We need a line gantry robot with two independent carriages, each raising and lowering its own gripper. It's for packing companies that run their own lines and pay for their own repairs. Today two people stand at each belt moving parts from trays into cartons. Plan on 300 robots a year, with a build cost around 4,000 euros without the control cabinet.

Each carriage has to travel 1,000 mm along the line, and each arm 750 mm up and down, with 5 kg on each arm and up to 1 m/s both ways. Both carriages must reach a shared stretch of at least 700 mm in the middle. A gripper should come back to its spot within 0.5 mm, from whichever side it arrives. If the power goes, a loaded arm must stay where it is, held with at least 1.5 times its hanging weight. The cabinet supplies 48 V.

It bolts to the front of the beam our customers already have: a level 160 x 160 mm profile, 1.4 m long, with slots 120 mm apart. Everything, moving parts included, has to stay within 2 m along the line, 200 mm in front of the beam's face (gripper aside) and 900 mm above the beam's centre line. Nothing may stick out behind the beam. Two people must be able to lift it, so keep it under 40 kg. The halls are unheated, 5 to 40 °C, with carton dust everywhere, and we can't have grease dripping on food packs. The customer's fitters have hand tools only, and they must be able to take up wear in the drives along the line without taking the machine apart.

# The design

**1. Loads from the brief**

One carriage with its drive is estimated at 6 kg and an arm at 1.45 kg. With 5 kg of payload, about 12.5 kg moves along the line. At 5 m/s² and a dry friction of 0.3, that needs 12.5 × 5 + 0.3 × 123 = 99 N, before any friction from tilting. Lifting needs 6.45 × 9.81 = 63 N.

The guides are worst loaded in a fast stop with the arm right down. Stopping from 1 m/s in 55 mm is 9 m/s². The tool is then 898 mm and the arm's middle 451 mm below the track's middle, so they turn the carriage with (5 × 0.898 + 1.45 × 0.451) × 9.1 = 47 N m. That is 300 N at each end of bearings 155 mm apart, shared by two rails. With the weight and uneven sharing I take 300 N on one bearing.

**2. One track, two carriages**

Two separate tracks would let the carriages pass, but would double the rails and fill the beam's front. I share one pair of rails, 200 mm apart, one above the other. The carriages are 200 mm long and their centres stay at least 220 mm apart. Each travels 1,000 mm, so the centres span 1,220 mm and share 780 mm. Adding one carriage length and 10 mm at each end, 8 of them for the buffers, gives 1,440 mm between the end plates and rails of 1,480 mm. Five ties join the rails; M6 screws through the ties reach the beam's slots, 120 mm apart.

**3. Dry guides, and their price in accuracy**

Ball guides would remove the play, but they need grease and wipers in carton dust and cost more. I choose acetal liners on hard-anodised 20 mm aluminium rails. Grooves let the dust through. The liners wrap 276° of the rail, so the carriage can't lift off.

The play is about 0.075 mm over 200 mm of guide. At the extended tool, 898 mm away, that is 0.075 / 200 × 898 = 0.34 mm each way.

**4. Driving along the line**

- **Ball screw:** with 20 mm lead it needs 3,000 rpm for 1 m/s. A 20 mm screw this long whirls at about 1,200 rpm.
- **Toothed belt:** each carriage gets its own, HTD 8M, 20 mm wide, the two 61 mm apart. The motors stay on the frame.

An 18-tooth pulley feeds 144 mm a turn. Through a 3:1 gearbox, 1 m/s is 1,250 motor rpm. There the stepper gives 0.9 N m, or 110 N at the belt after losses, against 99 N without tilting. From rest it gives 390 N. The gearbox also cuts the load's inertia at the motor ninefold, from 66 to 7.3 kg cm², which helps a stepper keep step.

At 390 N the pulley carries 9 N m. The gearbox is rated for 28 N m and the coupling for 12.5 N m. Two belt runs at 400 N plus the peak force load a pulley with about 1,200 N, 600 N on each 6002 bearing. The bearings sit in cheeks on both sides of the pulley, so no shaft overhangs under belt load.

**5. Raising and lowering**

A belt-driven arm would drop if its belt broke, unless it had a second brake. I use a rack on the arm and a pinion driven directly by a stepper with a 1 N m brake.

- **Pinion:** 16 teeth of module 1, 8 mm pitch radius. The brake holds 1 / 0.008 = 125 N, twice the 63 N that hangs. With 23 teeth it would hold 87 N, only 1.4 times.
- **Force:** 0.9 N m at 1,190 rpm gives 112 N. The driver limits the peak to 2.1 N m, or 262 N, to protect the acetal teeth.
- **Arm:** two ground 12 mm aluminium rods, 76 mm apart, with the rack in an extruded carrier between them. Stroke 750, guide blocks 99 and 10.5 at each end make 870 mm between end blocks.
- **Tooth thrust:** 262 × tan 20° = 95 N pushes the carrier onto an acetal pad 0.1 mm behind it, so the rods take little of it.
- **Place:** the arm's middle lies 76 mm below the track's. Drawn up, the tool face still clears the carriage by 22 mm.

**6. Keeping it square**

The lower rail is the datum. Its bearing housings are dowelled to the carriage plate; the upper ones are set on their rail. One dowel of each locating pair stands in a slot, so scatter in hole spacing can't jam it.

**7. Cables**

Two energy chains of 50 mm bend radius lie on their sides on a tray above the beam, 5 mm clear of it. That is 7.7 diameters for the 6.5 mm cables. They end at one 72-pole connector. The fixed motors plug straight into the cabinet's leads.

**8. Making the pieces, at 300 robots a year**

- **Rails, bearing housings, rack carriers:** 6063-T6 extrusions. Each section must be constant; holes and fits are cut afterwards.
- **Plates, ties, cheeks, clamps, blocks, pinion housings:** milled 6061-T6. Casting tools wouldn't pay for 300 to 1,800 of each.
- **Coupling housings:** turned 6061-T6, with a milled flange.
- **Shafts:** turned 303 stainless with ground bearing seats; pinion teeth hobbed.
- **Arm rods:** drawn 6061-T6 bar, ground and hard anodised.
- **Liners:** moulded acetal, 2,400 a year of each kind. The mould needs draft, so they are reamed parallel.
- **Rack and pad:** acetal; a toothed profile and a milled plate.
- **Buffers:** NBR cut from sheet.
- **Tray, cradles, flags:** laser-cut sheet, the first two folded.

**9. Bought parts**

Motors with encoders, gearboxes, couplings, pulleys, belts, bearings, switches, energy chains and fasteners are bought. The connector box is built up from an insert and cable entries.

**10. Assembly and service**

1. Screw the rails to five ties; add switches, tray and chains.
2. Slide on the lined bearing housings, then clamp on the end plates with their pulley units.
3. Thread the belts, close their clamps and tension them.
4. Fit the carriage plates; tighten the upper rail and its housings once both carriages run freely.
5. Fit the main couplings, gearboxes and motors.
6. Build each arm on its adapter plate, lower it onto the carriage dowels, then add its motor and plugs.

One M5 screw, reached from the side facing the other carriage, tensions a belt. Rail liners can only leave over a rail's end, so changing them means lifting off both carriages' plates, opening both belts and pulling off an end unit.

**11. Check against the brief**

- **Strokes, shared stretch:** met; 1,000 and 750 mm, 780 mm shared. A carriage gets its full stroke only with the other parked at its end.
- **1 m/s along the line with 5 kg:** missed with the arm low, otherwise to be tested. As a steady speed it holds by calculation, 110 N against 37 N of friction under the weight. With the arm right down, tilting adds 0.3 × 2 × 33 = 20 N of friction for each m/s², so near full speed only (110 − 37) / (12.5 + 20), about 2 m/s², is left. In braking those 20 N outweigh the 12.5 N of inertia for each m/s², so at a friction of 0.3 the carriage may grab. Grabbing starts at 12.5 / 66 = 0.19, and sooner with a load that hangs far below the tool face. Until tests show a friction under 0.12, the controller therefore holds a carriage to 0.25 m/s while its arm is lowered by more than 250 mm; a grab then has a sixteenth of the energy. There 1 m/s is missed until then, at a cost in cycle time. If the tests show more friction, rollers must replace the liners. With the arm lowered by 250 mm the tool is 398 mm below the track's middle, and grabbing starts only at 12.5 / 25 = 0.5.
- **1 m/s lifting 5 kg:** to be tested. Only 49 N remains for friction and acceleration. Tests start at 0.7 m/s; the motor's force there and the arm's friction still have to be worked out.
- **0.5 mm from either side:** missed. Rail play of 0.34 mm and arm play of 0.1 mm each way can spread it over 0.9 mm. Approaching from one side should hold it; to be tested. For either side, screws must close the rail liners to 0.02 mm of play: 2 × (0.02 / 200 × 898 + 0.1) = 0.38 mm, which leaves 0.12 mm for backlash and stretch in the gearbox and belt, both still to be measured. Liners this close may need truer rails and add drag.
- **Brake at 1.5 times:** met, 1.98.
- **48 V:** met for the motors. The brakes and switches also need 24 V, which the brief doesn't promise: the buyer must say whether the cabinet has it, or a converter must be added.
- **Fit on the beam:** met; the ties' holes are 120 mm apart like the slots, and the 1,400 mm beam ends within the 1,440 mm between the end plates.
- **Length 2 m:** met, about 1,750 mm with both carriages on their stops and their cable loops counted.
- **Front 200, above 900, nothing behind the beam:** met; 172 mm, about 755 mm, and 140 mm back over a 160 mm beam.
- **Under 40 kg:** estimated at 31 kg; to be weighed.
- **5 to 40 °C:** met for the rack, which has 1.5 mm to grow at each end. From 20 to 40 °C it outgrows its carrier by 434 × 20 × (110 − 23) / 1,000,000 = 0.8 mm there. What heat and cold do to the belts' tension and the liners' play isn't shown, and has to be calculated.
- **Dust, no grease:** no guide or rack is greased, but the gearboxes and ball bearings hold grease, and belts and racks are open; leaks and life to be tested. Open belts could draw in a hand, so the robot runs only behind its machine's guard, with the door switch in the stop circuit; a line where people stand today may have no guard, and must get one first. On such a line the need is missed: panels that stop a flying load, and openings for trays and cartons, have to be worked out with the customer. The model that follows still has neither guard nor door switch.
- **Taking up wear along the line:** met, with one M5 screw for each belt.
- **Hand tools:** met for screws and liners. Pulley and pinion bearings are pressed on, so fitters without a press change the shaft complete.
- **Cost:** not costed; the prices of all pieces and of assembly must be added up against the 4,000 euros before release. Dry liners, steppers, shared rails and the acetal rack serve it.

Weak spots, of which the last two stay open until each customer has shown that the machine's guard stops a thrown 5 kg load:

- The light rods sway. With the arm right down, 25 N sideways (5 kg at 5 m/s²) would move the rods alone by 25 × 760³ / (24 × 70,000 × 1,000) = 6.5 mm. The carrier stiffens them once its play closes. Settling time must be tested.
- The drives must make every fast stop, but a failed drive could let a carriage strike at 1 m/s. That is 12.5 × 1² / 2 = 6.3 J, and the motor's 390 N over 4.8 mm add 1.9 J. So each end of a carriage has two buffers of 330 mm² that stand out 8 mm, 5.3 cm³ together. Rubber of 70 Shore A takes about 2 J/cm³ when pressed by 60%, here 4.8 mm. That makes 10.6 J against 8.2 J before metal meets metal; standing out 1 mm, they would take 1.3 J. The stop still averages over 100 m/s² and can throw the load, which the guard must catch.
- Only the controller keeps the carriages apart. If it fails, the same buffers take the blow: two carriages at 1 m/s bring twice the energy, onto four buffers.

**12. Loose rail liners**

The model that follows still has them. They hold up release, because the gripper misses its 0.5 mm and, with the arm low, its 1 m/s along the line. On a line without a guard that is shown to stop a thrown 5 kg load, this holds it up too, because a hard stop can still throw the load.

design.py (build123d, millimetres) builds the pieces and their assembly, and ends with product, the parts list, where each made piece names the folder of its shop programs. Its other words: bodies: what moves as one, the first standing still; joins: how the copies of a body hold; joints: a tree, each at 0 in the pose drawn; couples: gears, screws, belts and cables; cables: drawn only; order: each copy with the way it comes from, and how far; show: about six seconds of the product at work; stands: false if it is held, hung or bolted down; mounted: what a wall, door or bench holds; carries: the load of its use; yearly: how many are made in a year; spec: the ratings, loads, sizes and flows of such a product; drives: what moves each axis; tools: tool points with their payload. Part 1 of 3:

FILE: design.py
"""Dual-carriage line gantry: two belt-driven carriages on one pair of rails, each with a rack-driven arm.

y runs along the rails toward the drive end, x along the arms. Heights are given from the mounting face.
In service the ties are bolted to the side of a beam, and the arms hang plumb with their tools toward -x.
"""
import math
from functools import cache

from build123d import *


# ---------------------------------------------------------------- screws and holes
PITCH = {3: 0.5, 4: 0.7, 5: 0.8, 6: 1, 8: 1.25}
CORE = {3: 2.5, 4: 3.3, 5: 4.2, 6: 5, 8: 6.8}
CLEAR = {3: 3.4, 4: 4.5, 5: 5.5, 8: 9}
SINK = {3: (6.5, 3.4), 4: (8, 4.4), 5: (9.5, 5.4), 8: (14, 5.4)}  # counterbores; M8 takes the low head of DIN 7984
CONE_D, CONE_SUNK = 6.8, 0.04  # countersink for M3, ISO 10642
HEAD = {3: (5.5, 3, 2.5), 4: (7, 4, 3), 5: (8.5, 5, 4), 8: (13, 5, 5)}  # across, high, key
RUN_OUT = 3  # pitches of drilled hole under a blind thread
DOWEL_D, DOWEL_L, DOWEL_DEEP, DOWEL_PILOT, DOWEL_RUN_OUT = 4, 12, 6.5, 3.8, 0.8
DOWEL_SLOT_L, DOWEL_SLOT_W = 5, 4.02  # the second dowel of a pair stands in a slot that points at the first
LEAD_IN = 0.5
EDGE_BREAK = 0.3  # on the cut edges of pieces that are not tumbled
SLIT = 1.5
JOURNAL_OVER = 0.01  # bearings of clearance C3 sit on m5 journals; their outer rings stand still, and slide into H7 bores

# ---------------------------------------------------------------- main rails and ties
RAIL_L, RAIL_X, RAIL_Z = 1480, 100, 38  # length; centre of the round
ROUND_D, ROUND_UNDER, RAIL_BORE = 20, 0.1, 10  # the round is drawn to size, within 0.05
FOOT_W, FOOT_T, FOOT_OUT, FOOT_DROP = 27, 9.5, -4, 20  # the foot's outer edge and underside, from the round's centre
FOOT_IN, FOOT_TOP = FOOT_OUT - FOOT_W, FOOT_T - FOOT_DROP
NECK_FOOT, NECK_TOP = (-14.5, FOOT_TOP), (-8, -2.5)
RAIL_HOLE_X, RAIL_HOLE_PITCH, RAIL_HOLES = -20.5, 120, 13
RAIL_HOLE_YS = [(k - RAIL_HOLES // 2) * RAIL_HOLE_PITCH for k in range(RAIL_HOLES)]
SCORE = 0.4  # centre line along the foot
TIE_YS = [k * 2 * RAIL_HOLE_PITCH for k in range(-2, 3)]
TIE_L, TIE_W, TIE_H = 2 * (RAIL_X + FOOT_OUT), 40, 22
TIE_SEAT_Z, TIE_SEAT_X = RAIL_Z - FOOT_DROP, RAIL_X + FOOT_IN - 0.4
TUNNEL_W, TUNNEL_H, TUNNEL_R = 27, 17, 3
MOUNT_X = 60  # M8 threads for a beam up to 160 wide that ends at the end plates; M6 screws pass through them into the slots of a profile
TIE_NOTCH_W, TIE_NOTCH_H = 7.5, 5  # the switches' cables pass under the ties' ends
TRAY_HOLE_Y, TRAY_HOLE_Z, TRAY_THREAD = 12, 11, 9.5

# ---------------------------------------------------------------- belts and pulleys (HTD 8M, 20 wide)
BELT_X, BELT_W, BELT_PITCH, BELT_TEETH = 30.5, 20, 8, 414
TAKE_UP = 2 * BELT_PITCH  # between the belt's two ends, and between their clamps
BELT_CUT = BELT_TEETH * BELT_PITCH - TAKE_UP
BELT_BACK, BELT_LAND = 1.58, 0.686  # outside and inside the pitch line
BELT_TOOTH = [(1.0, 3.15), (2.2, 2.0), (2.8, 0)]  # half a tooth: along the belt, under the land
PULLEY_TEETH, PULLEY_Z = 18, 28
FEED = PULLEY_TEETH * BELT_PITCH  # mm a turn
PULLEY_R = FEED / (2 * math.pi)
PULLEY_Y = (BELT_TEETH * BELT_PITCH - FEED) / 4
PULLEY_FACE, PULLEY_W, PULLEY_FLANGE_D, PULLEY_HUB_D = 21, 24, 49, 20
FORK_GAP = 30
PULLEY_BEARING = (15, 32, 9)  # 6002
PULLEY_CLIP = (14.3, 1.1, 2.2, 3.6)  # DIN 471: groove, its width, ring, lug
KEY_W, KEY_L, KEY_DEEP, KEY_HUB = 5, 20, 3, 2.3  # DIN 6885
JOURNAL_END = FORK_GAP / 2 + PULLEY_BEARING[2]
SHAFT_END = JOURNAL_END + 2.8
STUB_D = 14

# ---------------------------------------------------------------- end plates and pulley cheeks
END_W, END_H, END_T = 252, 62, 20
END_Y = RAIL_L / 2 - END_T  # inner face
WAY_W, WAY_CORNER, WINDOW_ZS, NOTCH_H, NOTCH_R = 29, 4.5, (44, 56), 11, 3  # a window for a belt's upper run, a notch for its return
RAIL_PLAY, RELIEF_D = 0.4, 7
RELIEFS = [(-6.3, -19.6), (-13.5, -9)]  # cutter room at the foot's heel and at the neck
PINCH_X, PINCH_SINK, PINCH_THREAD = 116, 8.4, 15
CHEEK_SEAM, CHEEK_H, CHEEK_NOSE = 0.2, 54, 25
CHEEK_T = BELT_X - (FORK_GAP + CHEEK_SEAM) / 2
CHEEK_BACK = PULLEY_Y - RAIL_L / 2
CHEEK_XS = [s * BELT_X + t * (FORK_GAP + CHEEK_T) / 2 for s in (-1, 1) for t in (-1, 1)]
CHEEK_SCREW_Z, CHEEK_THREAD, CHEEK_EDGE = 20, 12, 0.3
CHEEK_RELIEF_D, CHEEK_RELIEF, END_FLOAT = 26, 3.5, 0.15
SPIGOT_D, SPIGOT_L = 40, 2

# ---------------------------------------------------------------- main drives
BELL_FLANGE, BELL_FLANGE_T, BELL_FLANGE_R, BELL_SCREW = 52, 5, 4, 21
BELL_D, BELL_L = 47, 36
BELL_BORE, BELL_THREAD, BELL_PLAY = 33, 9, 0.04
NOSE_L, NOSE_BORE, NOSE_ROOM, NOSE_KEY_Z = 15.5, 20, 1, 8  # the housing's keyed nose in the gearbox plate
NOSE_FLAT_Y, NOSE_FLAT_W, NOSE_THREAD, NOSE_RUN_OUT = 16, 5, 7, 2
GEAR_PLATE, GEAR_PLATE_T, GEAR_PLATE_R = 65, 19, 1.5
LOCK_X, LOCK_Z = 9.5, 6
GEAR_RATIO = 3
GEAR_D, GEAR_NOSE, GEAR_RING, GEAR_ADAPTER, GEAR_CHAMFER = 60, 14, 33, 24, 3.5
GEAR_L = GEAR_NOSE + GEAR_RING + GEAR_ADAPTER
GEAR_PILOT_D, GEAR_PILOT_L, GEAR_SHAFT_L, GEAR_SCREW, GEAR_THREAD = 40, 3, 30, 26 / math.sqrt(2), 9  # four M5 on a 52 circle
GEAR_BEARING, RING_D = (17, 35, 8), 48
RING_PLUG_D, RING_PLUG_BACK = 4, 5  # the grease plug on top of the ring gear
GEAR_SEAT = 5  # plate left under the gearbox screws
COUPLING_D, HUB_L, JAW_L, HUB_SCREW_R = 30, 11, 13, 10.5  # jaw coupling size 14
COUPLING_L = 2 * HUB_L + JAW_L
STUB_KEY_L = 12
KEY_HOLE_D, BELL_KEY_D, BELL_KEY_DEEP = 4, 5, 14
BELL_SPOT_D, BELL_SPOT_DEEP = 8, 5.5  # the key hole starts on a spot face
# places along a main drive, from the middle of its belt
BELL_AT = FORK_GAP / 2 + CHEEK_T
GEAR_PLATE_AT = BELL_AT + BELL_L
GEAR_AT = GEAR_PLATE_AT + GEAR_PLATE_T
MAIN_MOTOR_AT = GEAR_AT + GEAR_L
COUPLING_AT = GEAR_AT - GEAR_SHAFT_L - JAW_L - HUB_L
STUB_KEY_AT = COUPLING_AT + HUB_L - 1.5 - STUB_KEY_L / 2
BELL_KEY_Z = COUPLING_AT + COUPLING_L - HUB_L / 2 - BELL_AT

# ---------------------------------------------------------------- steppers (NEMA 24, with the bolt square and pilot of NEMA 23)
MOTOR, MOTOR_FLANGE_T, MOTOR_R, MOTOR_SCREW = 60, 6.5, 3, 47.14 / 2
MOTOR_PILOT_D, MOTOR_PILOT_L, PILOT_PLAY, MOTOR_SHAFT_D, MOTOR_SHAFT_L = 38.1, 1.6, 0.05, 8, 21
MAIN_MOTOR_L, ARM_MOTOR_L = 110, 152
FLUTE, FLUTE_R, FLUTE_L, FLUTE_RAMP = 13, 7, 78, 12
STATOR_D, ROTOR_D, STACK_FROM, STACK_L = 48, 30, 22, 42
MOTOR_BEARING, MOTOR_BEARING_AT = (8, 22, 7), (9, 81)
COVER_FROM, COVER_D, ENCODER_BACK, BRAKE_FROM = 84, 46, 14, 92
SOCKET_X, SOCKET_AT, SOCKET_H = 11.5, 101, 14
BRAKE_SOCKET_AT, BRAKE_SOCKET_H = 144, 10
PLUG_RISE, PLUG_ARM = 7, 22

# ---------------------------------------------------------------- carriages
CARRIAGE_Y, X_STROKE, X_END = 360, 1000, 610  # place at rest; stroke; outermost place
CARRIAGE_W, CARRIAGE_L, CARRIAGE_R, CARRIAGE_T, ADAPTER_T = END_W, 200, 0.5, 8.5, 10
HOUSING_L, HOUSING_IN, HOUSING_TOP, HOUSING_BOTTOM, HOUSING_LIP = 45, -16, 16, -18, -2
HOUSING_OUT = CARRIAGE_W / 2 - RAIL_X
HOUSING_BORE, HOUSING_SCREW_X, HOUSING_SCREW_Y, HOUSING_THREAD = 23, 17, 13.5, 15
HOUSING_Y = (CARRIAGE_L - HOUSING_L) / 2
HOUSING_DOWEL_XS = (-11.5, HOUSING_SCREW_X)
CARRIAGE_Z = RAIL_Z + HOUSING_TOP
ADAPTER_Z = CARRIAGE_Z + CARRIAGE_T
DECK_Z = ADAPTER_Z + ADAPTER_T
CORNER_HOLES = [(s * (RAIL_X + HOUSING_SCREW_X), t * (HOUSING_Y + HOUSING_SCREW_Y)) for s in (-1, 1) for t in (-1, 1)]
INNER_HOLES = [(x, y - math.copysign(2 * HOUSING_SCREW_Y, y)) for x, y in CORNER_HOLES]
GUIDE_DOWELS = [(RAIL_X + x, t * HOUSING_Y) for t in (-1, 1) for x in HOUSING_DOWEL_XS]  # the left rail is the datum: its housings are dowelled, the others are set on their rail
PLATE_DOWELS = [(-70, -88), (70, -88)]  # they square the arm to the rails
BUFFER_W, BUFFER_H, BUFFER_R, BUFFER_T, BUFFER_DEEP = 12.5, 28, 6, 10, 2
LINER_DRAFT, LINER_STOCK, GROOVE_DEEP = 0.55, 0.05, 0.25  # liners are moulded small, and reamed parallel to H7 in a holder
LINER_GAP = (188, 272)  # where the rail's neck passes, degrees from outward
LINER_GROOVES, LINER_GROOVE_W = 7, 2
PEG_D, PEG_H, PEG_HOLE = 3.8, 0.7, 4
CLAMP_W, CLAMP_TEETH, CLAMP_BOTTOM = 40, 7, 33.5
CLAMP_L = CLAMP_TEETH * BELT_PITCH
CLAMP_TOP = PULLEY_Z + PULLEY_R - BELT_LAND
CLAMP_H, LID_H = CLAMP_TOP - CLAMP_BOTTOM, CARRIAGE_Z - CLAMP_TOP
CLAMP_GROOVE_D, CLAMP_GROOVE_DEEP = 6, 3.6
CLAMP_GROOVE_YS = [(k - CLAMP_TEETH // 2) * BELT_PITCH for k in range(CLAMP_TEETH)]
CLAMP_HOLE_X = 15
LID_HOLES = [(s * CLAMP_HOLE_X, t * 2 * BELT_PITCH) for s in (-1, 1) for t in (-1, 1)]
CLAMP_HOLES = [(s * CLAMP_HOLE_X, 0) for s in (-1, 1)]
CLAMP_Y = (CLAMP_L - CARRIAGE_L) / 2
TENSIONER_Y = CLAMP_Y + CLAMP_L + TAKE_UP
TENSION_Z, TENSION_SINK, TENSION_THREAD = 6.5, 26, 29
GUIDE_D, GUIDE_L, GUIDE_X, GUIDE_DEEP, GUIDE_BORE = 6, 50, 8.5, 15, 6.1  # two pins carry the tension clamp
GUIDE_SEAT, GUIDE_PILOT, GUIDE_WAY = GUIDE_D - 0.02, GUIDE_D - 0.2, GUIDE_L - GUIDE_DEEP
LID_CHANNEL = BELT_W + 0.4
FLAG_W, FLAG_L, FLAG_TAIL_W, FLAG_TAIL, FLAG_T, FLAG_R = 26, 20, 14, 56, 2.5, 2
FLAG_HOLE_X, FLAG_THREAD = 7.5, 7
SWITCH_W, SWITCH_L, SWITCH_HOLE_YS, SWITCH_Y = 8, 40, (-15, 5), 10
SWITCH_SCREWS = [(-BELT_X, SWITCH_Y + y) for y in SWITCH_HOLE_YS]
DROP_WINDOW = (68, 79.5, 30, 31)  # x, y, across, along: the motor's cables go down here
CABLE_POCKETS = [(62.5, 51, 41, 66), (50, 31.5, 112, 27)]  # and cross the carriage plate under the adapter plate
CABLE_WINDOWS = [(68, 12, 30, 40), (106, 31.5, 30, 27)]  # under the arm's switch, and outside the rail
WINDOW_R, CABLE_POCKET_DEEP = 6, 7
SLIDE_RELIEF, SLIDE_RELIEF_DEEP = (BELT_X, TENSIONER_Y - 4, CLAMP_W + 8, CLAMP_L + 20), 0.4  # over the tension clamp
CRADLE_Y, CRADLE_W, CRADLE_HOLE_X, CRADLE_HOLE_Y = -44, 20, 113, 5

# ---------------------------------------------------------------- arms
ARM_X, Z_STROKE = -76, 750
ROD_D, ROD_UNDER, ROD_Y, ROD_Z = 12, 0.05, 38, 90  # ground; the hard anodising takes up half of this play, the play screws all but 0.01
BLOCK_R, BLOCK_TOP, BLOCK_CREST = 11.5, 107.5, 15
BLOCK_HALF = ROD_Y + BLOCK_R
BLOCK_T, BLOCK_X = 19, 40
BLOCK_FLOOR, BLOCK_BORE, BLOCK_LEAD_IN, RACK_WAY_W, WAY_R = 85.5, 14, 0.3, 28.6, 4.5
STOP_W, STOP_H, STOP_T, STOP_DEEP, STOP_PLAY, STOP_Y, STOP_Z = 26, 10, 12, 3, 0.1, 14, 79  # the arm's rubber buffers
END_BLOCK_T, END_BLOCK_Z = 12, DECK_Z + 1
NIP_Z, NIP_SINK, NIP_THREAD = 79, 4, 9.5  # the cross screws under the rods
TOOL_HOLES = [(y, z) for y in (-18, 18) for z in (80.5, 98.5)]  # M5 for the gripper
TOOL_DOWELS = [(-18, 89.5), (18, 89.5)]  # 4 H7, they locate it
COLLAR_D, COLLAR_T, COLLAR_R, BUSH_GAP, BUSH_GROOVES, BUSH_GROOVE_W = 15.4, 0.8, 0.3, 40, 5, 1.5
MODULE, PINION_Z = 1, 114.5
PINION_TEETH, PINION_SHIFT, PINION_W, BACKLASH = 16, 0.5, 18, 0.08  # small enough for the brake to hold twice the hanging load
TOOTH_PITCH = math.pi * MODULE
PRESSURE_ANGLE = 20
RACK_Z = PINION_Z - MODULE * (PINION_TEETH / 2 + PINION_SHIFT)  # pitch line
RACK_W, RACK_FOOT_W, RACK_FOOT_T, RACK_BASE = 19, 22, 2.5, 100
RACK_TEETH, RACK_SLIT_FIRST, RACK_SLIT_STEP, RACK_SLIT_W, RACK_SLIT_L = 276, 12, 15, 1, 10
RACK_L = RACK_TEETH * TOOTH_PITCH
RACK_SLIT_XS = [k * TOOTH_PITCH - RACK_L / 2 for k in range(RACK_SLIT_FIRST, RACK_TEETH, RACK_SLIT_STEP)]
RACK_PIN_XS = [s * 2.5 * TOOTH_PITCH for s in (-1, 1)]  # each under a tooth
RACK_PIN_D, RACK_PIN_L, RACK_PIN_IN, RACK_PIN_DEEP = 3, 10, 3, 3.3  # ISO 8752
ARM_L = 870  # between the end blocks
ROD_L = ARM_L + 2 * END_BLOCK_T
CARRIER_W, CARRIER_Z, CARRIER_TOP, CARRIER_PLAY = 27, 92, RACK_Z, 0.3
KEEL_W, KEEL_H = 21, 2.5  # the carrier's underside runs between the lips of the rack pad
PORT_Y, PORT_Z, PORT_THREAD = 6.5, 96.3, 14
HOME_X, HOME_L, HOME_W, HOME_HOLE_X = 370, 50, 12, 18  # the steel strip under the carrier's tool end
HOME_HOLE_XS = [s * HOME_X + t * HOME_HOLE_X for s in (-1, 1) for t in (-1, 1)]
BOX_W, BOX_SHOULDER, BOX_SHOULDER_R, BOX_PLAY = 50, 112, 3, 0.3
BOX_L = 2 * (BLOCK_X - BOX_PLAY) - BLOCK_T
NECK_W, NECK_H, NECK_R, NECK_END = 46, 35, 6, 63.5
CHANNEL_W, CHANNEL_TOP = CARRIER_W + 2, RACK_Z + 2 * MODULE
PINION_BEARING = (12, 28, 8)  # 6001
PINION_SEAT = CHANNEL_W / 2 + PINION_BEARING[2]  # outer faces of the two bearings
BORE_CLIP = (29.4, 1.3, 2.9, 4.8)  # DIN 472: groove, its width, ring, lug
PINION_CLIP = (11.5, 1.1, 1.7, 3.3)  # DIN 471
PINION_COLLAR_D, PINION_STUB_D = 14.2, 10
BOX_WEB_D, BOX_WEB_END, BOX_ROOM_D = 24, 26, 32
NECK_HOLES = [(x, z) for x in (-18, 18) for z in (-12.5, 12.5)]
NECK_THREAD, FOOT_THREAD = 10, 11
MOUNT_T, MOUNT_POCKET, MOUNT_RECESS, MOUNT_SINK = 10, 1.5, 2, 6
ARM_MOTOR_AT = NECK_END - MOUNT_POCKET + MOUNT_T
ARM_COUPLING_AT, ACCESS_DEEP = 32, 11.5
FOOT_Y = (BOX_W + CHANNEL_W) / 4
BOX_HOLES = [(x, y) for x in (-22, 22) for y in (-FOOT_Y, FOOT_Y)]
BOX_DOWELS = [(0, -FOOT_Y), (0, FOOT_Y)]
DECK_HOLES = BOX_HOLES + [(x, y) for x in (-BLOCK_X, BLOCK_X) for y in (-FOOT_Y, FOOT_Y)]
DECK_DOWELS = BOX_DOWELS + [(-BLOCK_X, 0), (BLOCK_X, 0)]
PAD_L, PAD_W, PAD_H, PAD_FOOT_L = 2 * BLOCK_X + BLOCK_T, RACK_WAY_W - 0.1, CARRIER_Z - DECK_Z - 0.1, 60
PAD_HORN_Z, PAD_TRACK_W = BLOCK_FLOOR + WAY_R - DECK_Z, KEEL_W + CARRIER_PLAY
PAD_GROOVE_W, PAD_GROOVE, PAD_HOLE_D = HOME_W + 1, 3, 18
PAD_SCREW_X, PAD_SEAT = 20, 9
PROBE_D, PROBE_L, PROBE_TOP = 8, 30, CARRIER_Z - FLAG_T - 1  # M8 x 1 inductive switch

# ---------------------------------------------------------------- cable ways behind the right rail
SHEET, TRAY_T = 3, 2  # each is bent round its own thickness
TRAY_X, TRAY_L, TRAY_TOP, TRAY_LIP, TRAY_R = 85, 1200, 17, 23, 3  # the tray's back stands 5 clear of a beam of 160
CHAIN_W, CHAIN_H, CHAIN_IN_W, CHAIN_IN_H, CHAIN_PITCH, CHAIN_BAR = 23, 22, 16, 17, 20, 8
CHAIN_X = TRAY_X + TRAY_T + CHAIN_W / 2
LOOP_Z, LOOP_R, LOOP_Y = -20, 50, 580  # the moving run; the bend, and its place near the end of the stroke
CHAIN_FROM, CHAIN_LINKS = 60, 36  # the fixed end; two links are to spare with the carriage on its buffers
FIXED_Z = LOOP_Z - 2 * LOOP_R
CABLE_D, BRAKE_CABLE_D, SWITCH_CABLE_D = 6.5, 4.5, 3
# a carriage's cables: diameter; x down through the adapter plate; y across the carriage; x beside the rail, then x and z under the housing; across and outward in the chain
LANES = {"left": (CABLE_D, -77, 27, (116, 118, 16), (3.7, 0)), "switch": (SWITCH_CABLE_D, ARM_X, 21.5, (107, 106, 6), (0, 6)),
         "brake": (BRAKE_CABLE_D, -69, 33.5, (118, 119, 8.5), (5.3, 6)), "right": (CABLE_D, -61, 40, (114, 110, 16), (-3.7, 0))}
SPARE_LANES = [(4.5, (-5.3, 6)), (4, (0, -6))]  # for a gripper's lead and air hose
CHAIN_LANES = [(lane[0], lane[-1]) for lane in LANES.values()] + SPARE_LANES
CRADLE_X, CRADLE_TIP, CRADLE_EAR = 125, 99.5, 107
GRIP_L, GRIP_W, GRIP_BACK, GRIP_THREAD = 20, 21, 15, 6  # a chain's end bracket; its back is on the outside of the loop
GRIP_SCREW_X, GRIP_SCREW_Y = 103.5, 5
TRAY_FLOOR = FIXED_Z - GRIP_BACK
INLET_W, INLET_L, INLET_H, INLET_Z = CHAIN_W, 76, 90, -87
INLET_INSERT, ENTRY_DEEP = (34, 65, 6), 4
INLET_HOLES = [(s * 26, INLET_Z + t * 22) for s in (-1, 1) for t in (-1, 1)]
STANDOFF_D, STANDOFF_L = 7.1, 8
LIFT = TRAY_T + HEAD[3][1] - TRAY_FLOOR  # the mounting face lies this far over the lowest point
SWITCH_LANE_X, SWITCH_ENTRY_Y, SWITCH_ENTRY_Z = 91.5, 6, -53  # the main switches' cables lie on the tray's ledge, and enter the inlet from behind
STRAP_X, STRAP_YS, STRAP_Z = (TIE_L - SWITCH_CABLE_D) / 2, (80, 435), 10.5  # two cable ties hold each of them to the tray's flange
STRAP_W, STRAP_T, STRAP_LOOP, STRAP_HEAD = 2.5, 1, 4, (3.6, 4.7, 5)
STRAP_HOLE_D, STRAP_HOLE_STEP = 3, 5.5
ENTRY_WINDOW, ENTRY_RECESS = (24, 18, 3, (0, SWITCH_ENTRY_Z + 2)), 6
GROMMET_LIP, GROMMET_SLOT = (2, 1.5), 18

X, Y, Z = Vector(1, 0, 0), Vector(0, 1, 0), Vector(0, 0, 1)
UP = (Align.CENTER, Align.CENTER, Align.MIN)
DOWN = (Align.CENTER, Align.CENTER, Align.MAX)
ALONG_Y = Plane.XZ  # sketches in x and z; the normal is -y
ALONG_X = Plane.YZ  # sketches in y and z


# ================================================================ features
def square(half):
    return [(x, y) for x in (-half, half) for y in (-half, half)]


def facing(normal, points):
    """Places for holes that enter a face with this outward normal."""
    return Locations(*[Plane(origin=p, z_dir=normal).location for p in points])


def drill(d, depth):
    Cylinder(d / 2, depth, align=DOWN, mode=Mode.SUBTRACT)


def tap(m, depth, run_out=RUN_OUT):
    """A blind thread over its drilled run-out."""
    drill(m, depth)
    drill(CORE[m], depth + run_out * PITCH[m])


def dowel_hole(run_out=DOWEL_RUN_OUT):
    """Reamed, over the end of its pilot hole."""
    drill(DOWEL_D, DOWEL_DEEP)
    drill(DOWEL_PILOT, DOWEL_DEEP + run_out)


def counterbore(m, through, depth=None):
    drill(CLEAR[m], through)
    drill(SINK[m][0], depth or SINK[m][1])


def seat(d, depth, lead_in=LEAD_IN):
    """A fitted bore with its lead-in."""
    drill(d, depth)
    Cone(d / 2, d / 2 + lead_in, lead_in, align=DOWN, mode=Mode.SUBTRACT)


def disc(d, z0, z1, mode=Mode.ADD):
    with Locations((0, 0, min(z0, z1))):
        Cylinder(d / 2, abs(z1 - z0), align=UP, mode=mode)


def block(xs, ys, zs, mode=Mode.ADD):
    with Locations(Vector(*[sum(pair) / 2 for pair in (xs, ys, zs)])):
        Box(*[abs(b - a) for a, b in (xs, ys, zs)], mode=mode)


def about(size):
    return -size / 2, size / 2


def turned(profile):
    """Revolves a half section of (radius, z) about z."""
    with BuildSketch(Plane.XZ) as half:
        Polygon(*profile, align=None)
    revolve(half.sketch, Axis.Z)


def rounded(w, h, r, at=(0, 0)):
    with BuildSketch() as outline:
        with Locations(at):
            RectangleRounded(w, h, r)
    return outline.sketch


def dowel_slot(angle):
    """Holds its dowel across the line of the pair, and leaves it 0.5 each way along that line."""
    with BuildSketch() as outline:
        SlotOverall(DOWEL_SLOT_L, DOWEL_SLOT_W, rotation=angle)
    return outline.sketch


# ================================================================ fixed axis
def rail_section():
    with BuildSketch() as section:
        Polygon((FOOT_IN, -FOOT_DROP), (FOOT_OUT, -FOOT_DROP), (FOOT_OUT, NECK_TOP[1]), NECK_TOP, NECK_FOOT, (FOOT_IN, FOOT_TOP), align=None)
        fillet([v for v in section.vertices() if v.X == FOOT_IN or v.Y == -FOOT_DROP], 0.6)
        Circle((ROUND_D - ROUND_UNDER) / 2)
        Circle(RAIL_BORE / 2, mode=Mode.SUBTRACT)
        Polygon((RAIL_HOLE_X - SCORE, FOOT_TOP), (RAIL_HOLE_X, FOOT_TOP - SCORE), (RAIL_HOLE_X + SCORE, FOOT_TOP), align=None, mode=Mode.SUBTRACT)
    return section.sketch


def make_main_rail():
    with BuildPart() as rail:
        extrude(ALONG_Y * rail_section(), RAIL_L / 2, both=True)
        chamfer(rail.faces().filter_by(Axis.Y).edges(), EDGE_BREAK)
        with facing(Z, [(RAIL_HOLE_X, y, 0) for y in RAIL_HOLE_YS]):
            counterbore(8, FOOT_DROP, SINK[8][1] - FOOT_TOP)
        with facing(-Z, [(RAIL_HOLE_X, y, -FOOT_DROP) for y in RAIL_HOLE_YS]):
            seat(CLEAR[8], FOOT_T, EDGE_BREAK)
    return rail.part


def make_cross_tie():
    with BuildPart() as tie:
        Box(TIE_L, TIE_W, TIE_H, align=UP)
        for s in (-1, 1):
            block((s * TIE_SEAT_X, s * TIE_L), about(TIE_W), (TIE_SEAT_Z, TIE_H), Mode.SUBTRACT)
            block((s * BELT_X - TUNNEL_W / 2, s * BELT_X + TUNNEL_W / 2), about(TIE_W), (0, TUNNEL_H), Mode.SUBTRACT)  # the belt's return run
        fillet([e for e in tie.edges().filter_by(Axis.Y).group_by(Axis.Z)[0] if abs(e.center().X) < TIE_SEAT_X], TUNNEL_R)
        for s in (-1, 1):
            block((s * (TIE_L / 2 - TIE_NOTCH_W), s * TIE_L), about(TIE_W), (0, TIE_NOTCH_H), Mode.SUBTRACT)
            with facing(s * X, [(s * TIE_L / 2, t * TRAY_HOLE_Y, TRAY_HOLE_Z) for t in (-1, 1)]):
                tap(4, TRAY_THREAD)
        with facing(-Z, [(s * x, 0, 0) for s in (-1, 1) for x in (MOUNT_X, RAIL_X + RAIL_HOLE_X)]):
            drill(8, TIE_H)
        with facing(Z, [(x, y, TIE_H) for x, y in SWITCH_SCREWS]):  # M3 for a reference switch
            drill(3, TIE_H - TUNNEL_H)
    return tie.part


def rail_opening(side):
    """The rail's way through an end plate."""
    with BuildSketch() as opening:
        Polygon((FOOT_IN, -FOOT_DROP - RAIL_PLAY), (FOOT_OUT + RAIL_PLAY, -FOOT_DROP - RAIL_PLAY), (FOOT_OUT + RAIL_PLAY, 0), (NECK_TOP[0] + 2, NECK_TOP[1] + 3),
                (NECK_FOOT[0] - RAIL_PLAY, FOOT_TOP + RAIL_PLAY), (FOOT_IN, FOOT_TOP + RAIL_PLAY), align=None)
        Circle(ROUND_D / 2)
        with Locations((FOOT_IN, FOOT_T / 2 - FOOT_DROP)):
            Circle(FOOT_T / 2 + RAIL_PLAY)
        with Locations(*RELIEFS):
            Circle(RELIEF_D / 2)
    placed = Pos(RAIL_X, RAIL_Z) * opening.sketch
    return placed if side > 0 else placed.mirror(Plane.YZ)


def belt_window(x):
    return rounded(WAY_W, WINDOW_ZS[1] - WINDOW_ZS[0], WAY_CORNER, (x, sum(WINDOW_ZS) / 2))


def belt_notch(x):
    return rounded(WAY_W, NOTCH_H + WAY_CORNER, WAY_CORNER, (x, (NOTCH_H - WAY_CORNER) / 2))


def end_plate_outline():
    with BuildSketch() as outline:
        Rectangle(END_W, END_H, align=(Align.CENTER, Align.MIN))
        add([belt_notch(s * BELT_X) for s in (-1, 1)], mode=Mode.SUBTRACT)
        fillet([v for v in outline.vertices() if abs(v.Y) < 1e-6 and abs(v.X) < RAIL_X], NOTCH_R)
    return outline.sketch


def make_end_plate():
    """The inner face lies on y = 0, the cheeks stand on y = END_T. The webs inside the belts carry the pulleys' pull."""
    with BuildPart() as plate:
        extrude(ALONG_Y * end_plate_outline(), END_T, dir=Y)
        for s in (-1, 1):
            extrude(ALONG_Y * belt_window(s * BELT_X), END_T, dir=Y, mode=Mode.SUBTRACT)
            extrude(ALONG_Y * rail_opening(s), END_T, dir=Y, mode=Mode.SUBTRACT)
            block((s * RAIL_X, s * END_W), (0, END_T), (RAIL_Z - SLIT / 2, RAIL_Z + SLIT / 2), Mode.SUBTRACT)
        with facing(Z, [(s * PINCH_X, END_T / 2, END_H) for s in (-1, 1)]):
            counterbore(8, END_H - RAIL_Z, PINCH_SINK)
        with facing(Z, [(s * PINCH_X, END_T / 2, RAIL_Z) for s in (-1, 1)]):
            tap(8, PINCH_THREAD + 2)
        with facing(-Y, [(x, 0, PULLEY_Z + t * CHEEK_SCREW_Z) for x in CHEEK_XS for t in (-1, 1)]):
            counterbore(5, END_T)
        with facing(Y, [(x, END_T, PULLEY_Z) for x in CHEEK_XS]):
            dowel_hole()
    return plate.part


def cheek_outline():
    with BuildSketch() as outline:
        with Locations(((CHEEK_BACK - CHEEK_NOSE) / 2, 0)):
            Rectangle(CHEEK_BACK + CHEEK_NOSE, CHEEK_H)
        fillet(outline.vertices().group_by(Axis.X)[0], 1)
    return outline.sketch


def make_pulley_cheek():
    """The pulley's side lies on z = 0; x points to the end plate. The bearing slides in its seat, so the cheek finds its dowel."""
    with BuildPart() as cheek:
        extrude(cheek_outline(), -CHEEK_T)
        chamfer(cheek.faces().sort_by(Axis.Z)[0].edges(), CHEEK_EDGE)
        seat(PULLEY_BEARING[1], PULLEY_BEARING[2] + END_FLOAT)
        drill(CHEEK_RELIEF_D, PULLEY_BEARING[2] + CHEEK_RELIEF)
        with facing(X, [(CHEEK_BACK, t * CHEEK_SCREW_Z, -CHEEK_T / 2) for t in (-1, 1)]):
            tap(5, CHEEK_THREAD)
        with facing(X, [(CHEEK_BACK, 0, -CHEEK_T / 2)]):
            dowel_hole()
    return cheek.part


def make_drive_cheek():
    with BuildPart() as cheek:
        add(make_pulley_cheek())
        drill(CHEEK_RELIEF_D, CHEEK_T)
        with facing(-Z, [(0, 0, -CHEEK_T)]):
            seat(SPIGOT_D, SPIGOT_L + 0.5)
        with facing(-Z, [(x, y, -CHEEK_T) for x, y in square(BELL_SCREW)]):
            tap(4, BELL_THREAD)
    return cheek.part


def pulley_shaft_profile(driven):
    r, groove = (PULLEY_BEARING[0] + JOURNAL_OVER) / 2, PULLEY_CLIP[0] / 2
    clip = [(r, JOURNAL_END), (groove, JOURNAL_END), (groove, JOURNAL_END + PULLEY_CLIP[1]), (r, JOURNAL_END + PULLEY_CLIP[1]), (r, SHAFT_END - LEAD_IN), (r - LEAD_IN, SHAFT_END)]
    tip = COUPLING_AT + HUB_L
    end = [(STUB_D / 2, SHAFT_END), (STUB_D / 2, tip - LEAD_IN), (STUB_D / 2 - LEAD_IN, tip), (0, tip)] if driven else [clip[-1], (0, SHAFT_END)]
    return [(0, -SHAFT_END)] + [(x, -z) for x, z in clip[::-1]] + clip[:-1] + end


def keyway(d, length, at):
    with BuildSketch(Plane.YZ.offset(d / 2 - KEY_DEEP)) as seat:
        with Locations((0, at)):
            SlotOverall(length, KEY_W, rotation=90)
    return seat.sketch


def pulley_shaft(driven):
    with BuildPart() as shaft:
        turned(pulley_shaft_profile(driven))
        extrude(keyway(PULLEY_BEARING[0], KEY_L, 0), KEY_W, mode=Mode.SUBTRACT)
        if driven:
            extrude(keyway(STUB_D, STUB_KEY_L, STUB_KEY_AT), KEY_W, mode=Mode.SUBTRACT)
    return shaft.part


def make_drive_shaft():
    return pulley_shaft(True)


def make_idler_shaft():
    return pulley_shaft(False)


def make_coupling_housing():
    """The flange lies on z = 0; y is up. The nose shares the gearbox plate's bore with the gearbox's pilot, and its key takes the torque."""
    tip = BELL_L + NOSE_L
    with BuildPart() as bell:
        extrude(rounded(BELL_FLANGE, BELL_FLANGE, BELL_FLANGE_R), BELL_FLANGE_T)
        disc(BELL_D, BELL_FLANGE_T, BELL_L)
        disc(GEAR_PILOT_D - BELL_PLAY, BELL_L, tip)
        disc(SPIGOT_D - BELL_PLAY, -SPIGOT_L, 0)
        chamfer(bell.edges().group_by(Axis.Z)[0] + bell.edges().group_by(Axis.Z)[-1], LEAD_IN)
        disc(BELL_BORE, -SPIGOT_L, BELL_L + NOSE_ROOM, Mode.SUBTRACT)
        disc(NOSE_BORE, 0, tip, Mode.SUBTRACT)
        with facing(Z, [(x, y, BELL_FLANGE_T) for x, y in square(BELL_SCREW)]):
            drill(CLEAR[4], BELL_FLANGE_T)
        extrude(keyway(GEAR_PILOT_D, STUB_KEY_L, BELL_L + NOSE_KEY_Z), KEY_W, mode=Mode.SUBTRACT)
        block(about(BELL_D), (NOSE_FLAT_Y, BELL_D), (BELL_L + LOCK_Z - NOSE_FLAT_W / 2, BELL_L + LOCK_Z + NOSE_FLAT_W / 2), Mode.SUBTRACT)
        with facing(Y, [(s * LOCK_X, NOSE_FLAT_Y, BELL_L + LOCK_Z) for s in (-1, 1)]):
            tap(4, NOSE_THREAD, NOSE_RUN_OUT)
        with facing(-Y, [(-HUB_SCREW_R, -BELL_D / 2, BELL_KEY_Z)]):  # the key reaches the coupling's screw from below
            drill(BELL_SPOT_D, BELL_SPOT_DEEP)
            drill(BELL_KEY_D, BELL_KEY_DEEP)
    return bell.part


def make_gearbox_plate():
    """The coupling housing enters at z = 0; y is up."""
    with BuildPart() as plate:
        extrude(rounded(GEAR_PLATE, GEAR_PLATE, GEAR_PLATE_R), GEAR_PLATE_T)
        for normal, z in ((-Z, 0), (Z, GEAR_PLATE_T)):
            with facing(normal, [(0, 0, z)]):
                seat(GEAR_PILOT_D, GEAR_PLATE_T)
        block((0, GEAR_PILOT_D / 2 + KEY_HUB), about(KEY_W), (0, GEAR_PLATE_T), Mode.SUBTRACT)  # DIN 6885
        with facing(-Z, [(x, y, 0) for x, y in square(GEAR_SCREW)]):
            counterbore(5, GEAR_PLATE_T, GEAR_PLATE_T - GEAR_SEAT + 0.4)
        with facing(Y, [(s * LOCK_X, GEAR_PLATE / 2, LOCK_Z) for s in (-1, 1)]):  # two screws draw the housing's nose against the bore
            counterbore(4, GEAR_PLATE / 2 - NOSE_FLAT_Y + 1)
    return plate.part


# ================================================================ carriages
def housing_section(bore=HOUSING_BORE):
    with BuildSketch() as section:
        Polygon((HOUSING_LIP, HOUSING_LIP), (HOUSING_LIP, HOUSING_BOTTOM), (HOUSING_OUT, HOUSING_BOTTOM), (HOUSING_OUT, HOUSING_TOP), (HOUSING_IN, HOUSING_TOP), (HOUSING_IN, HOUSING_LIP), align=None)
        fillet(section.vertices(), 0.8)
        Circle(bore / 2, mode=Mode.SUBTRACT)
    return section.sketch


def buffer_pocket(play=0):
    """Open toward the carriage's side."""
    return rounded(4 * BUFFER_W - 2 * play, BUFFER_H - 2 * play, BUFFER_R - play, (HOUSING_OUT + BUFFER_W, 0))


def make_bearing_housing():
    with BuildPart() as housing:
        extrude(ALONG_Y * housing_section(), HOUSING_L / 2, both=True)
        for s in (-1, 1):
            extrude(ALONG_Y.offset(-s * HOUSING_L / 2) * buffer_pocket(), BUFFER_DEEP, dir=-s * Y, mode=Mode.SUBTRACT)
            with facing(s * Y, [(0, s * HOUSING_L / 2, 0)]):
                seat(HOUSING_BORE, 1)
        with facing(Z, [(HOUSING_SCREW_X, s * HOUSING_SCREW_Y, HOUSING_TOP) for s in (-1, 1)]):
            tap(8, HOUSING_THREAD)
        datum, second = [(x, 0, HOUSING_TOP) for x in HOUSING_DOWEL_XS]
        with facing(Z, [datum]):
            dowel_hole()
        extrude(Pos(second) * dowel_slot(0), -DOWEL_DEEP, mode=Mode.SUBTRACT)
        with facing(Z, [(0, 0, HOUSING_TOP)]):  # takes the liner's peg
            drill(PEG_HOLE, HOUSING_TOP)
    return housing.part


def buffer_outline():
    with BuildSketch() as outline:
        add(buffer_pocket(0.1))
        Rectangle(2 * HOUSING_OUT, 2 * BUFFER_H, mode=Mode.INTERSECT)
    return outline.sketch


def make_buffer_pad():
    """70 Shore A. It stands out 8, and meets the end plate 2 past the stroke; two of them take 10 J in 5 of these 8."""
    with BuildPart() as pad:
        extrude(buffer_outline(), BUFFER_T)
    return pad.part


def liner_core(bore, length, gap, grooves, groove_w):
    """The mould's core for one half of a liner, from its waist on z = 0: it forms the dirt grooves, and leaves the lands stock to ream."""
    flare = length / 2 * math.tan(math.radians(LINER_DRAFT))
    r = bore / 2 - LINER_STOCK - flare
    step = (360 - gap[1] + gap[0]) / (grooves + 1)
    with BuildPart() as core:
        for z, grow in ((0, 0), (length / 2, flare)):
            with BuildSketch(Plane.XY.offset(z)):
                with BuildLine():
                    half, floor = math.degrees(groove_w / 2 / r), bore / 2 + GROOVE_DEEP
                    wide = math.degrees(grow / r)
                    at = lambda radius, angle: Vector(radius + grow, 0).rotate(Axis.Z, angle)
                    angles = [gap[1] + step * (k + 1) for k in range(grooves)]
                    for a, b in zip(angles, angles[1:] + [angles[0] + 360]):
                        Polyline(at(r, a - half - wide), at(floor, a - half / 2 - wide), at(floor, a + half / 2 + wide), at(r, a + half + wide))
                        ThreePointArc(at(r, a + half + wide), at(r, (a + b) / 2), at(r, b - half - wide))
                make_face()
        loft(ruled=True)
    return core.part


def wedge(gap, reach, length):
    with BuildPart() as opening:
        with BuildSketch():
            Polygon((0, 0), *[tuple(Vector(reach, 0).rotate(Axis.Z, a))[:2] for a in (gap[0], sum(gap) / 2, gap[1])], align=None)
        extrude(amount=length / 2, both=True)
    return opening.part


def rail_liner_blank():
    """The outside of a rail liner. Its axis is z, and the peg points along y."""
    with BuildPart() as liner:
        Cylinder(HOUSING_BORE / 2, HOUSING_L, rotation=(0, 0, LINER_GAP[0]))
        with facing(Y, [(0, HOUSING_BORE / 2 - 0.5, 0)]):
            Cone(PEG_D / 2, PEG_D / 2 - 0.15, PEG_H + 0.5, align=UP)
        add(wedge(LINER_GAP, HOUSING_BORE, HOUSING_L), mode=Mode.SUBTRACT)
    return liner.part


def rail_liner_core():
    return liner_core(ROUND_D, HOUSING_L, LINER_GAP, LINER_GROOVES, LINER_GROOVE_W)


def make_rail_liner():
    with BuildPart() as liner:
        add(rail_liner_blank())
        add([rail_liner_core(), rail_liner_core().mirror(Plane.XY)], mode=Mode.SUBTRACT)
        Cylinder(ROUND_D / 2, HOUSING_L, rotation=(0, 0, LINER_GAP[0] + 10), mode=Mode.SUBTRACT)
    return liner.part


def window(sizes, side, end=1):
    x, y, across, along = sizes
    return rounded(across, along, WINDOW_R, (side * x, end * y))


CLAMP_SCREWS = [(x - BELT_X, y + CLAMP_Y) for x, y in CLAMP_HOLES]
CRADLE_HOLES = [(s * CRADLE_HOLE_X, CRADLE_Y + t * CRADLE_HOLE_Y) for s in (-1, 1) for t in (-1, 1)]


def carriage_outline():
    return rounded(CARRIAGE_W, CARRIAGE_L, CARRIAGE_R)


def make_carriage_plate():
    """+y is the end that faces away from the other carriage."""
    with BuildPart() as plate:
        extrude(carriage_outline(), CARRIAGE_T)
        chamfer(plate.faces().filter_by(Axis.Z).edges(), EDGE_BREAK)
        with facing(Z, [(x, y, CARRIAGE_T) for x, y in CORNER_HOLES]):
            drill(CLEAR[8], CARRIAGE_T)
        with facing(Z, [(x, y, CARRIAGE_T) for x, y in INNER_HOLES]):
            counterbore(8, CARRIAGE_T)
        with facing(Z, [(x, y, CARRIAGE_T) for x, y in CRADLE_HOLES]):
            counterbore(3, CARRIAGE_T)
        with facing(Z, [(x, y, CARRIAGE_T) for x, y in CLAMP_SCREWS]):
            counterbore(5, CARRIAGE_T)
        with facing(Z, [(x, y, CARRIAGE_T) for x, y in PLATE_DOWELS]):
            dowel_hole(CARRIAGE_T)
        with facing(-Z, [(s * x, y, 0) for s in (-1, 1) for x, y in GUIDE_DOWELS]):
            dowel_hole(CARRIAGE_T)
        for s in (-1, 1):
            for sizes in CABLE_POCKETS:
                extrude(Plane.XY.offset(CARRIAGE_T) * window(sizes, s), -CABLE_POCKET_DEEP, mode=Mode.SUBTRACT)
            for sizes in CABLE_WINDOWS:
                extrude(window(sizes, s), CARRIAGE_T, mode=Mode.SUBTRACT)
        extrude(window(SLIDE_RELIEF, -1), SLIDE_RELIEF_DEEP, mode=Mode.SUBTRACT)
    return plate.part


def adapter_plate(end):
    """The cable window lies under the arm's motor: toward +y (end = 1) or -y."""
    with BuildPart() as plate:
        extrude(carriage_outline(), ADAPTER_T)
        chamfer(plate.faces().filter_by(Axis.Z).edges(), EDGE_BREAK)
        with facing(Z, [(x, y, ADAPTER_T) for x, y in CORNER_HOLES]):
            drill(CLEAR[8], ADAPTER_T)
            seat(*SINK[8], EDGE_BREAK)
        with facing(-Z, [(ARM_X + x, y, 0) for x, y in DECK_HOLES]):
            counterbore(5, ADAPTER_T)
        with facing(Z, [(ARM_X + x, y, ADAPTER_T) for x, y in DECK_DOWELS]):
            dowel_hole()
        datum, second = [(x, end * y, 0) for x, y in PLATE_DOWELS]
        with facing(-Z, [datum]):
            dowel_hole()
        extrude(Pos(second) * dowel_slot(0), DOWEL_DEEP, mode=Mode.SUBTRACT)
        with facing(Z, [(ARM_X + s * PAD_SCREW_X, 0, ADAPTER_T) for s in (-1, 1)]):
            drill(4, ADAPTER_T)
        with facing(Z, [(ARM_X, 0, ADAPTER_T)]):
            drill(PROBE_D, ADAPTER_T)
        extrude(window(DROP_WINDOW, -1, end), ADAPTER_T, mode=Mode.SUBTRACT)
    return plate.part


def make_rear_adapter_plate():
    return adapter_plate(1)


def make_front_adapter_plate():
    with BuildPart() as plate:
        add(adapter_plate(1))
        mirror(about=Plane.XZ, mode=Mode.REPLACE)
    return plate.part


def toothed_block():
    with BuildPart() as clamp:
        Box(CLAMP_W, CLAMP_L, CLAMP_H, align=UP)
        with BuildSketch(ALONG_X):
            with Locations(*[(y, CLAMP_H) for y in CLAMP_GROOVE_YS]):
                SlotOverall(2 * CLAMP_GROOVE_DEEP, CLAMP_GROOVE_D, rotation=90)
        extrude(amount=CLAMP_W / 2, both=True, mode=Mode.SUBTRACT)
        with facing(-Z, [(x, y, 0) for x, y in LID_HOLES]):
            drill(3, CLAMP_H)
    return clamp.part


def make_belt_clamp():
    with BuildPart() as clamp:
        add(toothed_block())
        with facing(-Z, [(x, y, 0) for x, y in CLAMP_HOLES]):
            drill(5, CLAMP_H)
        with facing(Y, [(s * GUIDE_X, CLAMP_L / 2, TENSION_Z) for s in (-1, 1)]):
            drill(GUIDE_SEAT, GUIDE_DEEP)
            drill(GUIDE_PILOT, GUIDE_DEEP + DOWEL_RUN_OUT)
        with facing(-Y, [(0, -CLAMP_L / 2, TENSION_Z)]):
            counterbore(5, CLAMP_L, TENSION_SINK)
        with facing(-Z, [(s * FLAG_HOLE_X, 0, 0) for s in (-1, 1)]):
            tap(3, FLAG_THREAD)
    return clamp.part


def make_tension_clamp():
    """Slides on the belt clamp's two pins. One self-locking screw, turned from the carriage's open end, draws the belt to 400 N a run and holds it there."""
    with BuildPart() as clamp:
        add(toothed_block())
        with facing(-Y, [(s * GUIDE_X, -CLAMP_L / 2, TENSION_Z) for s in (-1, 1)]):
            seat(GUIDE_BORE, GUIDE_WAY)
        with facing(-Y, [(0, -CLAMP_L / 2, TENSION_Z)]):
            tap(5, TENSION_THREAD)
    return clamp.part


def make_clamp_lid():
    with BuildPart() as lid:
        Box(CLAMP_W, CLAMP_L, LID_H, align=UP)
        Box(LID_CHANNEL, CLAMP_L, BELT_BACK + BELT_LAND, align=UP, mode=Mode.SUBTRACT)
        with facing(Z, [(x, y, LID_H) for x, y in CLAMP_HOLES]):
            drill(CLEAR[5], LID_H)
        with facing(Z, [(x, y, LID_H) for x, y in LID_HOLES]):
            CounterSinkHole(CLEAR[3] / 2, CONE_D / 2, LID_H, 90)
    return lid.part


def flag_outline():
    with BuildSketch() as outline:
        Rectangle(FLAG_W, FLAG_L)
        Rectangle(FLAG_TAIL_W, FLAG_TAIL, align=(Align.CENTER, Align.MIN))
        fillet(outline.vertices(), FLAG_R)
    return outline.sketch

def make_switch_flag():
    """Passes 1 mm over its switch; the tail keeps the switch on from there to the carriage's stop."""
    with BuildPart() as flag:
        extrude(flag_outline(), FLAG_T)
        with facing(Z, [(s * FLAG_HOLE_X, 0, FLAG_T) for s in (-1, 1)]):
            CounterSinkHole(CLEAR[3] / 2, CONE_D / 2, FLAG_T, 90)
    return flag.part


def folded(path, width, thickness):
    """A strip folded along a centre line of (x, z), across y."""
    with BuildPart() as strip:
        with BuildSketch(ALONG_Y):
            with BuildLine():
                FilletPolyline(*path, radius=1.5 * thickness)
            trace(line_width=thickness)
        extrude(amount=width / 2, both=True)
    return strip.part


CRADLE_FLOOR = LOOP_Z + GRIP_BACK + SHEET
CRADLE_PATH = [(CRADLE_EAR, CARRIAGE_Z - SHEET / 2), (CRADLE_X - SHEET / 2, CARRIAGE_Z - SHEET / 2), (CRADLE_X - SHEET / 2, CRADLE_FLOOR - SHEET / 2), (CRADLE_TIP, CRADLE_FLOOR - SHEET / 2)]
TRAY_PATH = [(TRAY_X + TRAY_LIP, TRAY_FLOOR - TRAY_T / 2), (TRAY_X + TRAY_T / 2, TRAY_FLOOR - TRAY_T / 2), (TRAY_X + TRAY_T / 2, -TRAY_T / 2), ((TIE_L + TRAY_T) / 2, -TRAY_T / 2), ((TIE_L + TRAY_T) / 2, TRAY_TOP)]
TRAY_HOLE_YS = [y + t * TRAY_HOLE_Y for y in TIE_YS for t in (-1, 1)]
STRAP_HOLES = [(e * y, STRAP_Z + t * STRAP_HOLE_STEP / 2) for e in (-1, 1) for y in STRAP_YS for t in (-1, 1)]
CHAIN_SCREW_YS = [CHAIN_FROM - GRIP_L / 2 + t * GRIP_SCREW_Y for t in (-1, 1)]


def make_cable_cradle():
    """Hangs from the carriage outside the right rail, and tows the chain's moving end under it."""
    with BuildPart() as cradle:
        add(folded(CRADLE_PATH, CRADLE_W, SHEET))
        with facing(Z, [(CRADLE_HOLE_X, t * CRADLE_HOLE_Y, CARRIAGE_Z) for t in (-1, 1)]):
            drill(3, SHEET)
        with facing(Z, [(GRIP_SCREW_X, t * GRIP_SCREW_Y, CRADLE_FLOOR) for t in (-1, 1)]):
            drill(CLEAR[3], SHEET)
    return cradle.part


def make_chain_tray():
    """In service it lies level over the beam, and both chains lie on it on their sides; its lip and its ledge keep their runs straight."""
    with BuildPart() as tray:
        add(folded(TRAY_PATH, TRAY_L, TRAY_T))
        fillet(tray.edges().filter_by(Axis.Z).group_by(Axis.X)[-1] + tray.edges().filter_by(Axis.X).group_by(Axis.Z)[-1], TRAY_R)  # the blank's four corners
        rim = tray.faces().filter_by(Axis.Y) + tray.faces().filter_by(Axis.X).group_by(Axis.X)[-1] + tray.faces().filter_by(Axis.Z).group_by(Axis.Z)[-1]
        chamfer([e for e in rim.edges() if not math.isclose(e.length, TRAY_T)], EDGE_BREAK)  # both sides of the cut rim are brushed
        with facing(-X, [(TIE_L / 2, y, TRAY_HOLE_Z) for y in TRAY_HOLE_YS]):
            drill(CLEAR[5], TRAY_T)
        with facing(-X, [(TIE_L / 2, y, z) for y, z in STRAP_HOLES]):
            drill(STRAP_HOLE_D, TRAY_T)
        with facing(-X, [(TRAY_X, y, z) for y, z in INLET_HOLES]):
            drill(STANDOFF_D, TRAY_T)
        with facing(Z, [(CHAIN_X, e * y, TRAY_FLOOR) for e in (-1, 1) for y in CHAIN_SCREW_YS]):
            drill(CLEAR[3], TRAY_T)
        extrude(ALONG_X.offset(TRAY_X) * rounded(*ENTRY_WINDOW), TRAY_T, mode=Mode.SUBTRACT)
    return tray.part


# ================================================================ arms (x along the arm, y toward its motor)
def block_outline(bottom):
    """Round over each rod, rising to a flat crest over the rack."""
    crest, centre = Vector(BLOCK_CREST, BLOCK_TOP), Vector(ROD_Y, ROD_Z)
    to_crest = crest - centre
    touch = centre + to_crest.normalized().rotate(Axis.Z, -math.degrees(math.acos(BLOCK_R / to_crest.length))) * BLOCK_R
    with BuildSketch() as outline:
        with BuildLine():
            Polyline((0, bottom), (BLOCK_HALF, bottom), (BLOCK_HALF, ROD_Z))
            RadiusArc((BLOCK_HALF, ROD_Z), touch, -BLOCK_R)
            Polyline(touch, crest, (0, BLOCK_TOP))
            mirror(about=Plane.YZ)
        make_face()
    return outline.sketch


def rod_seats(bore, thickness, lead_in=LEAD_IN):
    """Two bores, each slit to the underside and drawn up by a cross screw."""
    for s in (-1, 1):
        for t in (-1, 1):
            with facing(t * X, [(t * thickness / 2, s * ROD_Y, ROD_Z)]):
                seat(bore, thickness, lead_in)
        block(about(thickness), (s * ROD_Y - SLIT / 2, s * ROD_Y + SLIT / 2), (DECK_Z, ROD_Z), Mode.SUBTRACT)
        with facing(s * Y, [(0, s * BLOCK_HALF, NIP_Z)]):
            counterbore(4, BLOCK_R, NIP_SINK)
        with facing(s * Y, [(0, s * ROD_Y, NIP_Z)]):
            tap(4, NIP_THREAD + 0.5)


def rack_way():
    return rounded(RACK_WAY_W, BLOCK_TOP - BLOCK_FLOOR + 2 * WAY_R, WAY_R, (0, (BLOCK_TOP + BLOCK_FLOOR) / 2 + WAY_R))


def stop_outline(play=0):
    with BuildSketch() as outline:
        with Locations((STOP_Y, STOP_Z)):
            SlotOverall(STOP_W - 2 * play, STOP_H - 2 * play)
    return outline.sketch


def make_arm_buffer():
    """70 Shore A. It meets the end block 1.5 past the stroke, and takes 3.5 J in half its thickness, still 2 short of the liners' collars."""
    with BuildPart() as pad:
        extrude(stop_outline(STOP_PLAY), STOP_T)
    return pad.part


def make_arm_block():
    """Either face can take the buffer."""
    with BuildPart() as guide:
        extrude(ALONG_X * block_outline(DECK_Z), BLOCK_T / 2, both=True)
        extrude(ALONG_X * rack_way(), BLOCK_T / 2, both=True, mode=Mode.SUBTRACT)
        rod_seats(BLOCK_BORE, BLOCK_T, BLOCK_LEAD_IN)
        for s in (-1, 1):
            extrude(ALONG_X.offset(s * BLOCK_T / 2) * stop_outline(), STOP_DEEP, dir=-s * X, mode=Mode.SUBTRACT)
        with facing(-Z, [(0, s * FOOT_Y, DECK_Z) for s in (-1, 1)]):
            tap(5, FOOT_THREAD)
        with facing(-Z, [(0, 0, DECK_Z)]):
            dowel_hole()
    return guide.part


def make_end_block():
    """The outer face is +x. The lower block takes the gripper, and the upper one can anchor the gripper's chain."""
    with BuildPart() as end:
        extrude(ALONG_X * block_outline(END_BLOCK_Z), END_BLOCK_T / 2, both=True)
        rod_seats(ROD_D, END_BLOCK_T)
        with facing(X, [(END_BLOCK_T / 2, s * PORT_Y, PORT_Z) for s in (-1, 1)]):
            counterbore(4, END_BLOCK_T)
        with facing(X, [(END_BLOCK_T / 2, y, z) for y, z in TOOL_HOLES]):
            drill(5, END_BLOCK_T)
        with facing(X, [(END_BLOCK_T / 2, y, z) for y, z in TOOL_DOWELS]):
            dowel_hole()
    return end.part


ARM_LINER_L = BLOCK_T + 0.3 + 2 * COLLAR_T
BUSH_SLIT = (270 - BUSH_GAP / 2, 270 + BUSH_GAP / 2)


def arm_liner_blank():
    """A slit sleeve along z that snaps into its block by a collar at each end."""
    with BuildPart() as liner:
        Cylinder(BLOCK_BORE / 2, ARM_LINER_L)
        for s in (-1, 1):
            disc(COLLAR_D, s * (ARM_LINER_L / 2 - COLLAR_T), s * ARM_LINER_L / 2)
        fillet(liner.edges().filter_by(GeomType.CIRCLE).group_by(SortBy.RADIUS)[0], COLLAR_R)
        add(wedge(BUSH_SLIT, COLLAR_D, ARM_LINER_L), mode=Mode.SUBTRACT)
    return liner.part


def arm_liner_core():
    return liner_core(ROD_D, ARM_LINER_L, BUSH_SLIT, BUSH_GROOVES, BUSH_GROOVE_W)


def make_arm_liner():
    with BuildPart() as liner:
        add(arm_liner_blank())
        add([arm_liner_core(), arm_liner_core().mirror(Plane.XY)], mode=Mode.SUBTRACT)
        Cylinder(ROD_D / 2, ARM_LINER_L, rotation=(0, 0, 270), mode=Mode.SUBTRACT)
    return liner.part


def make_arm_rod():
    with BuildPart() as rod:
        Cylinder((ROD_D - ROD_UNDER) / 2, ROD_L)
        chamfer(rod.edges().filter_by(GeomType.CIRCLE), LEAD_IN)
    return rod.part
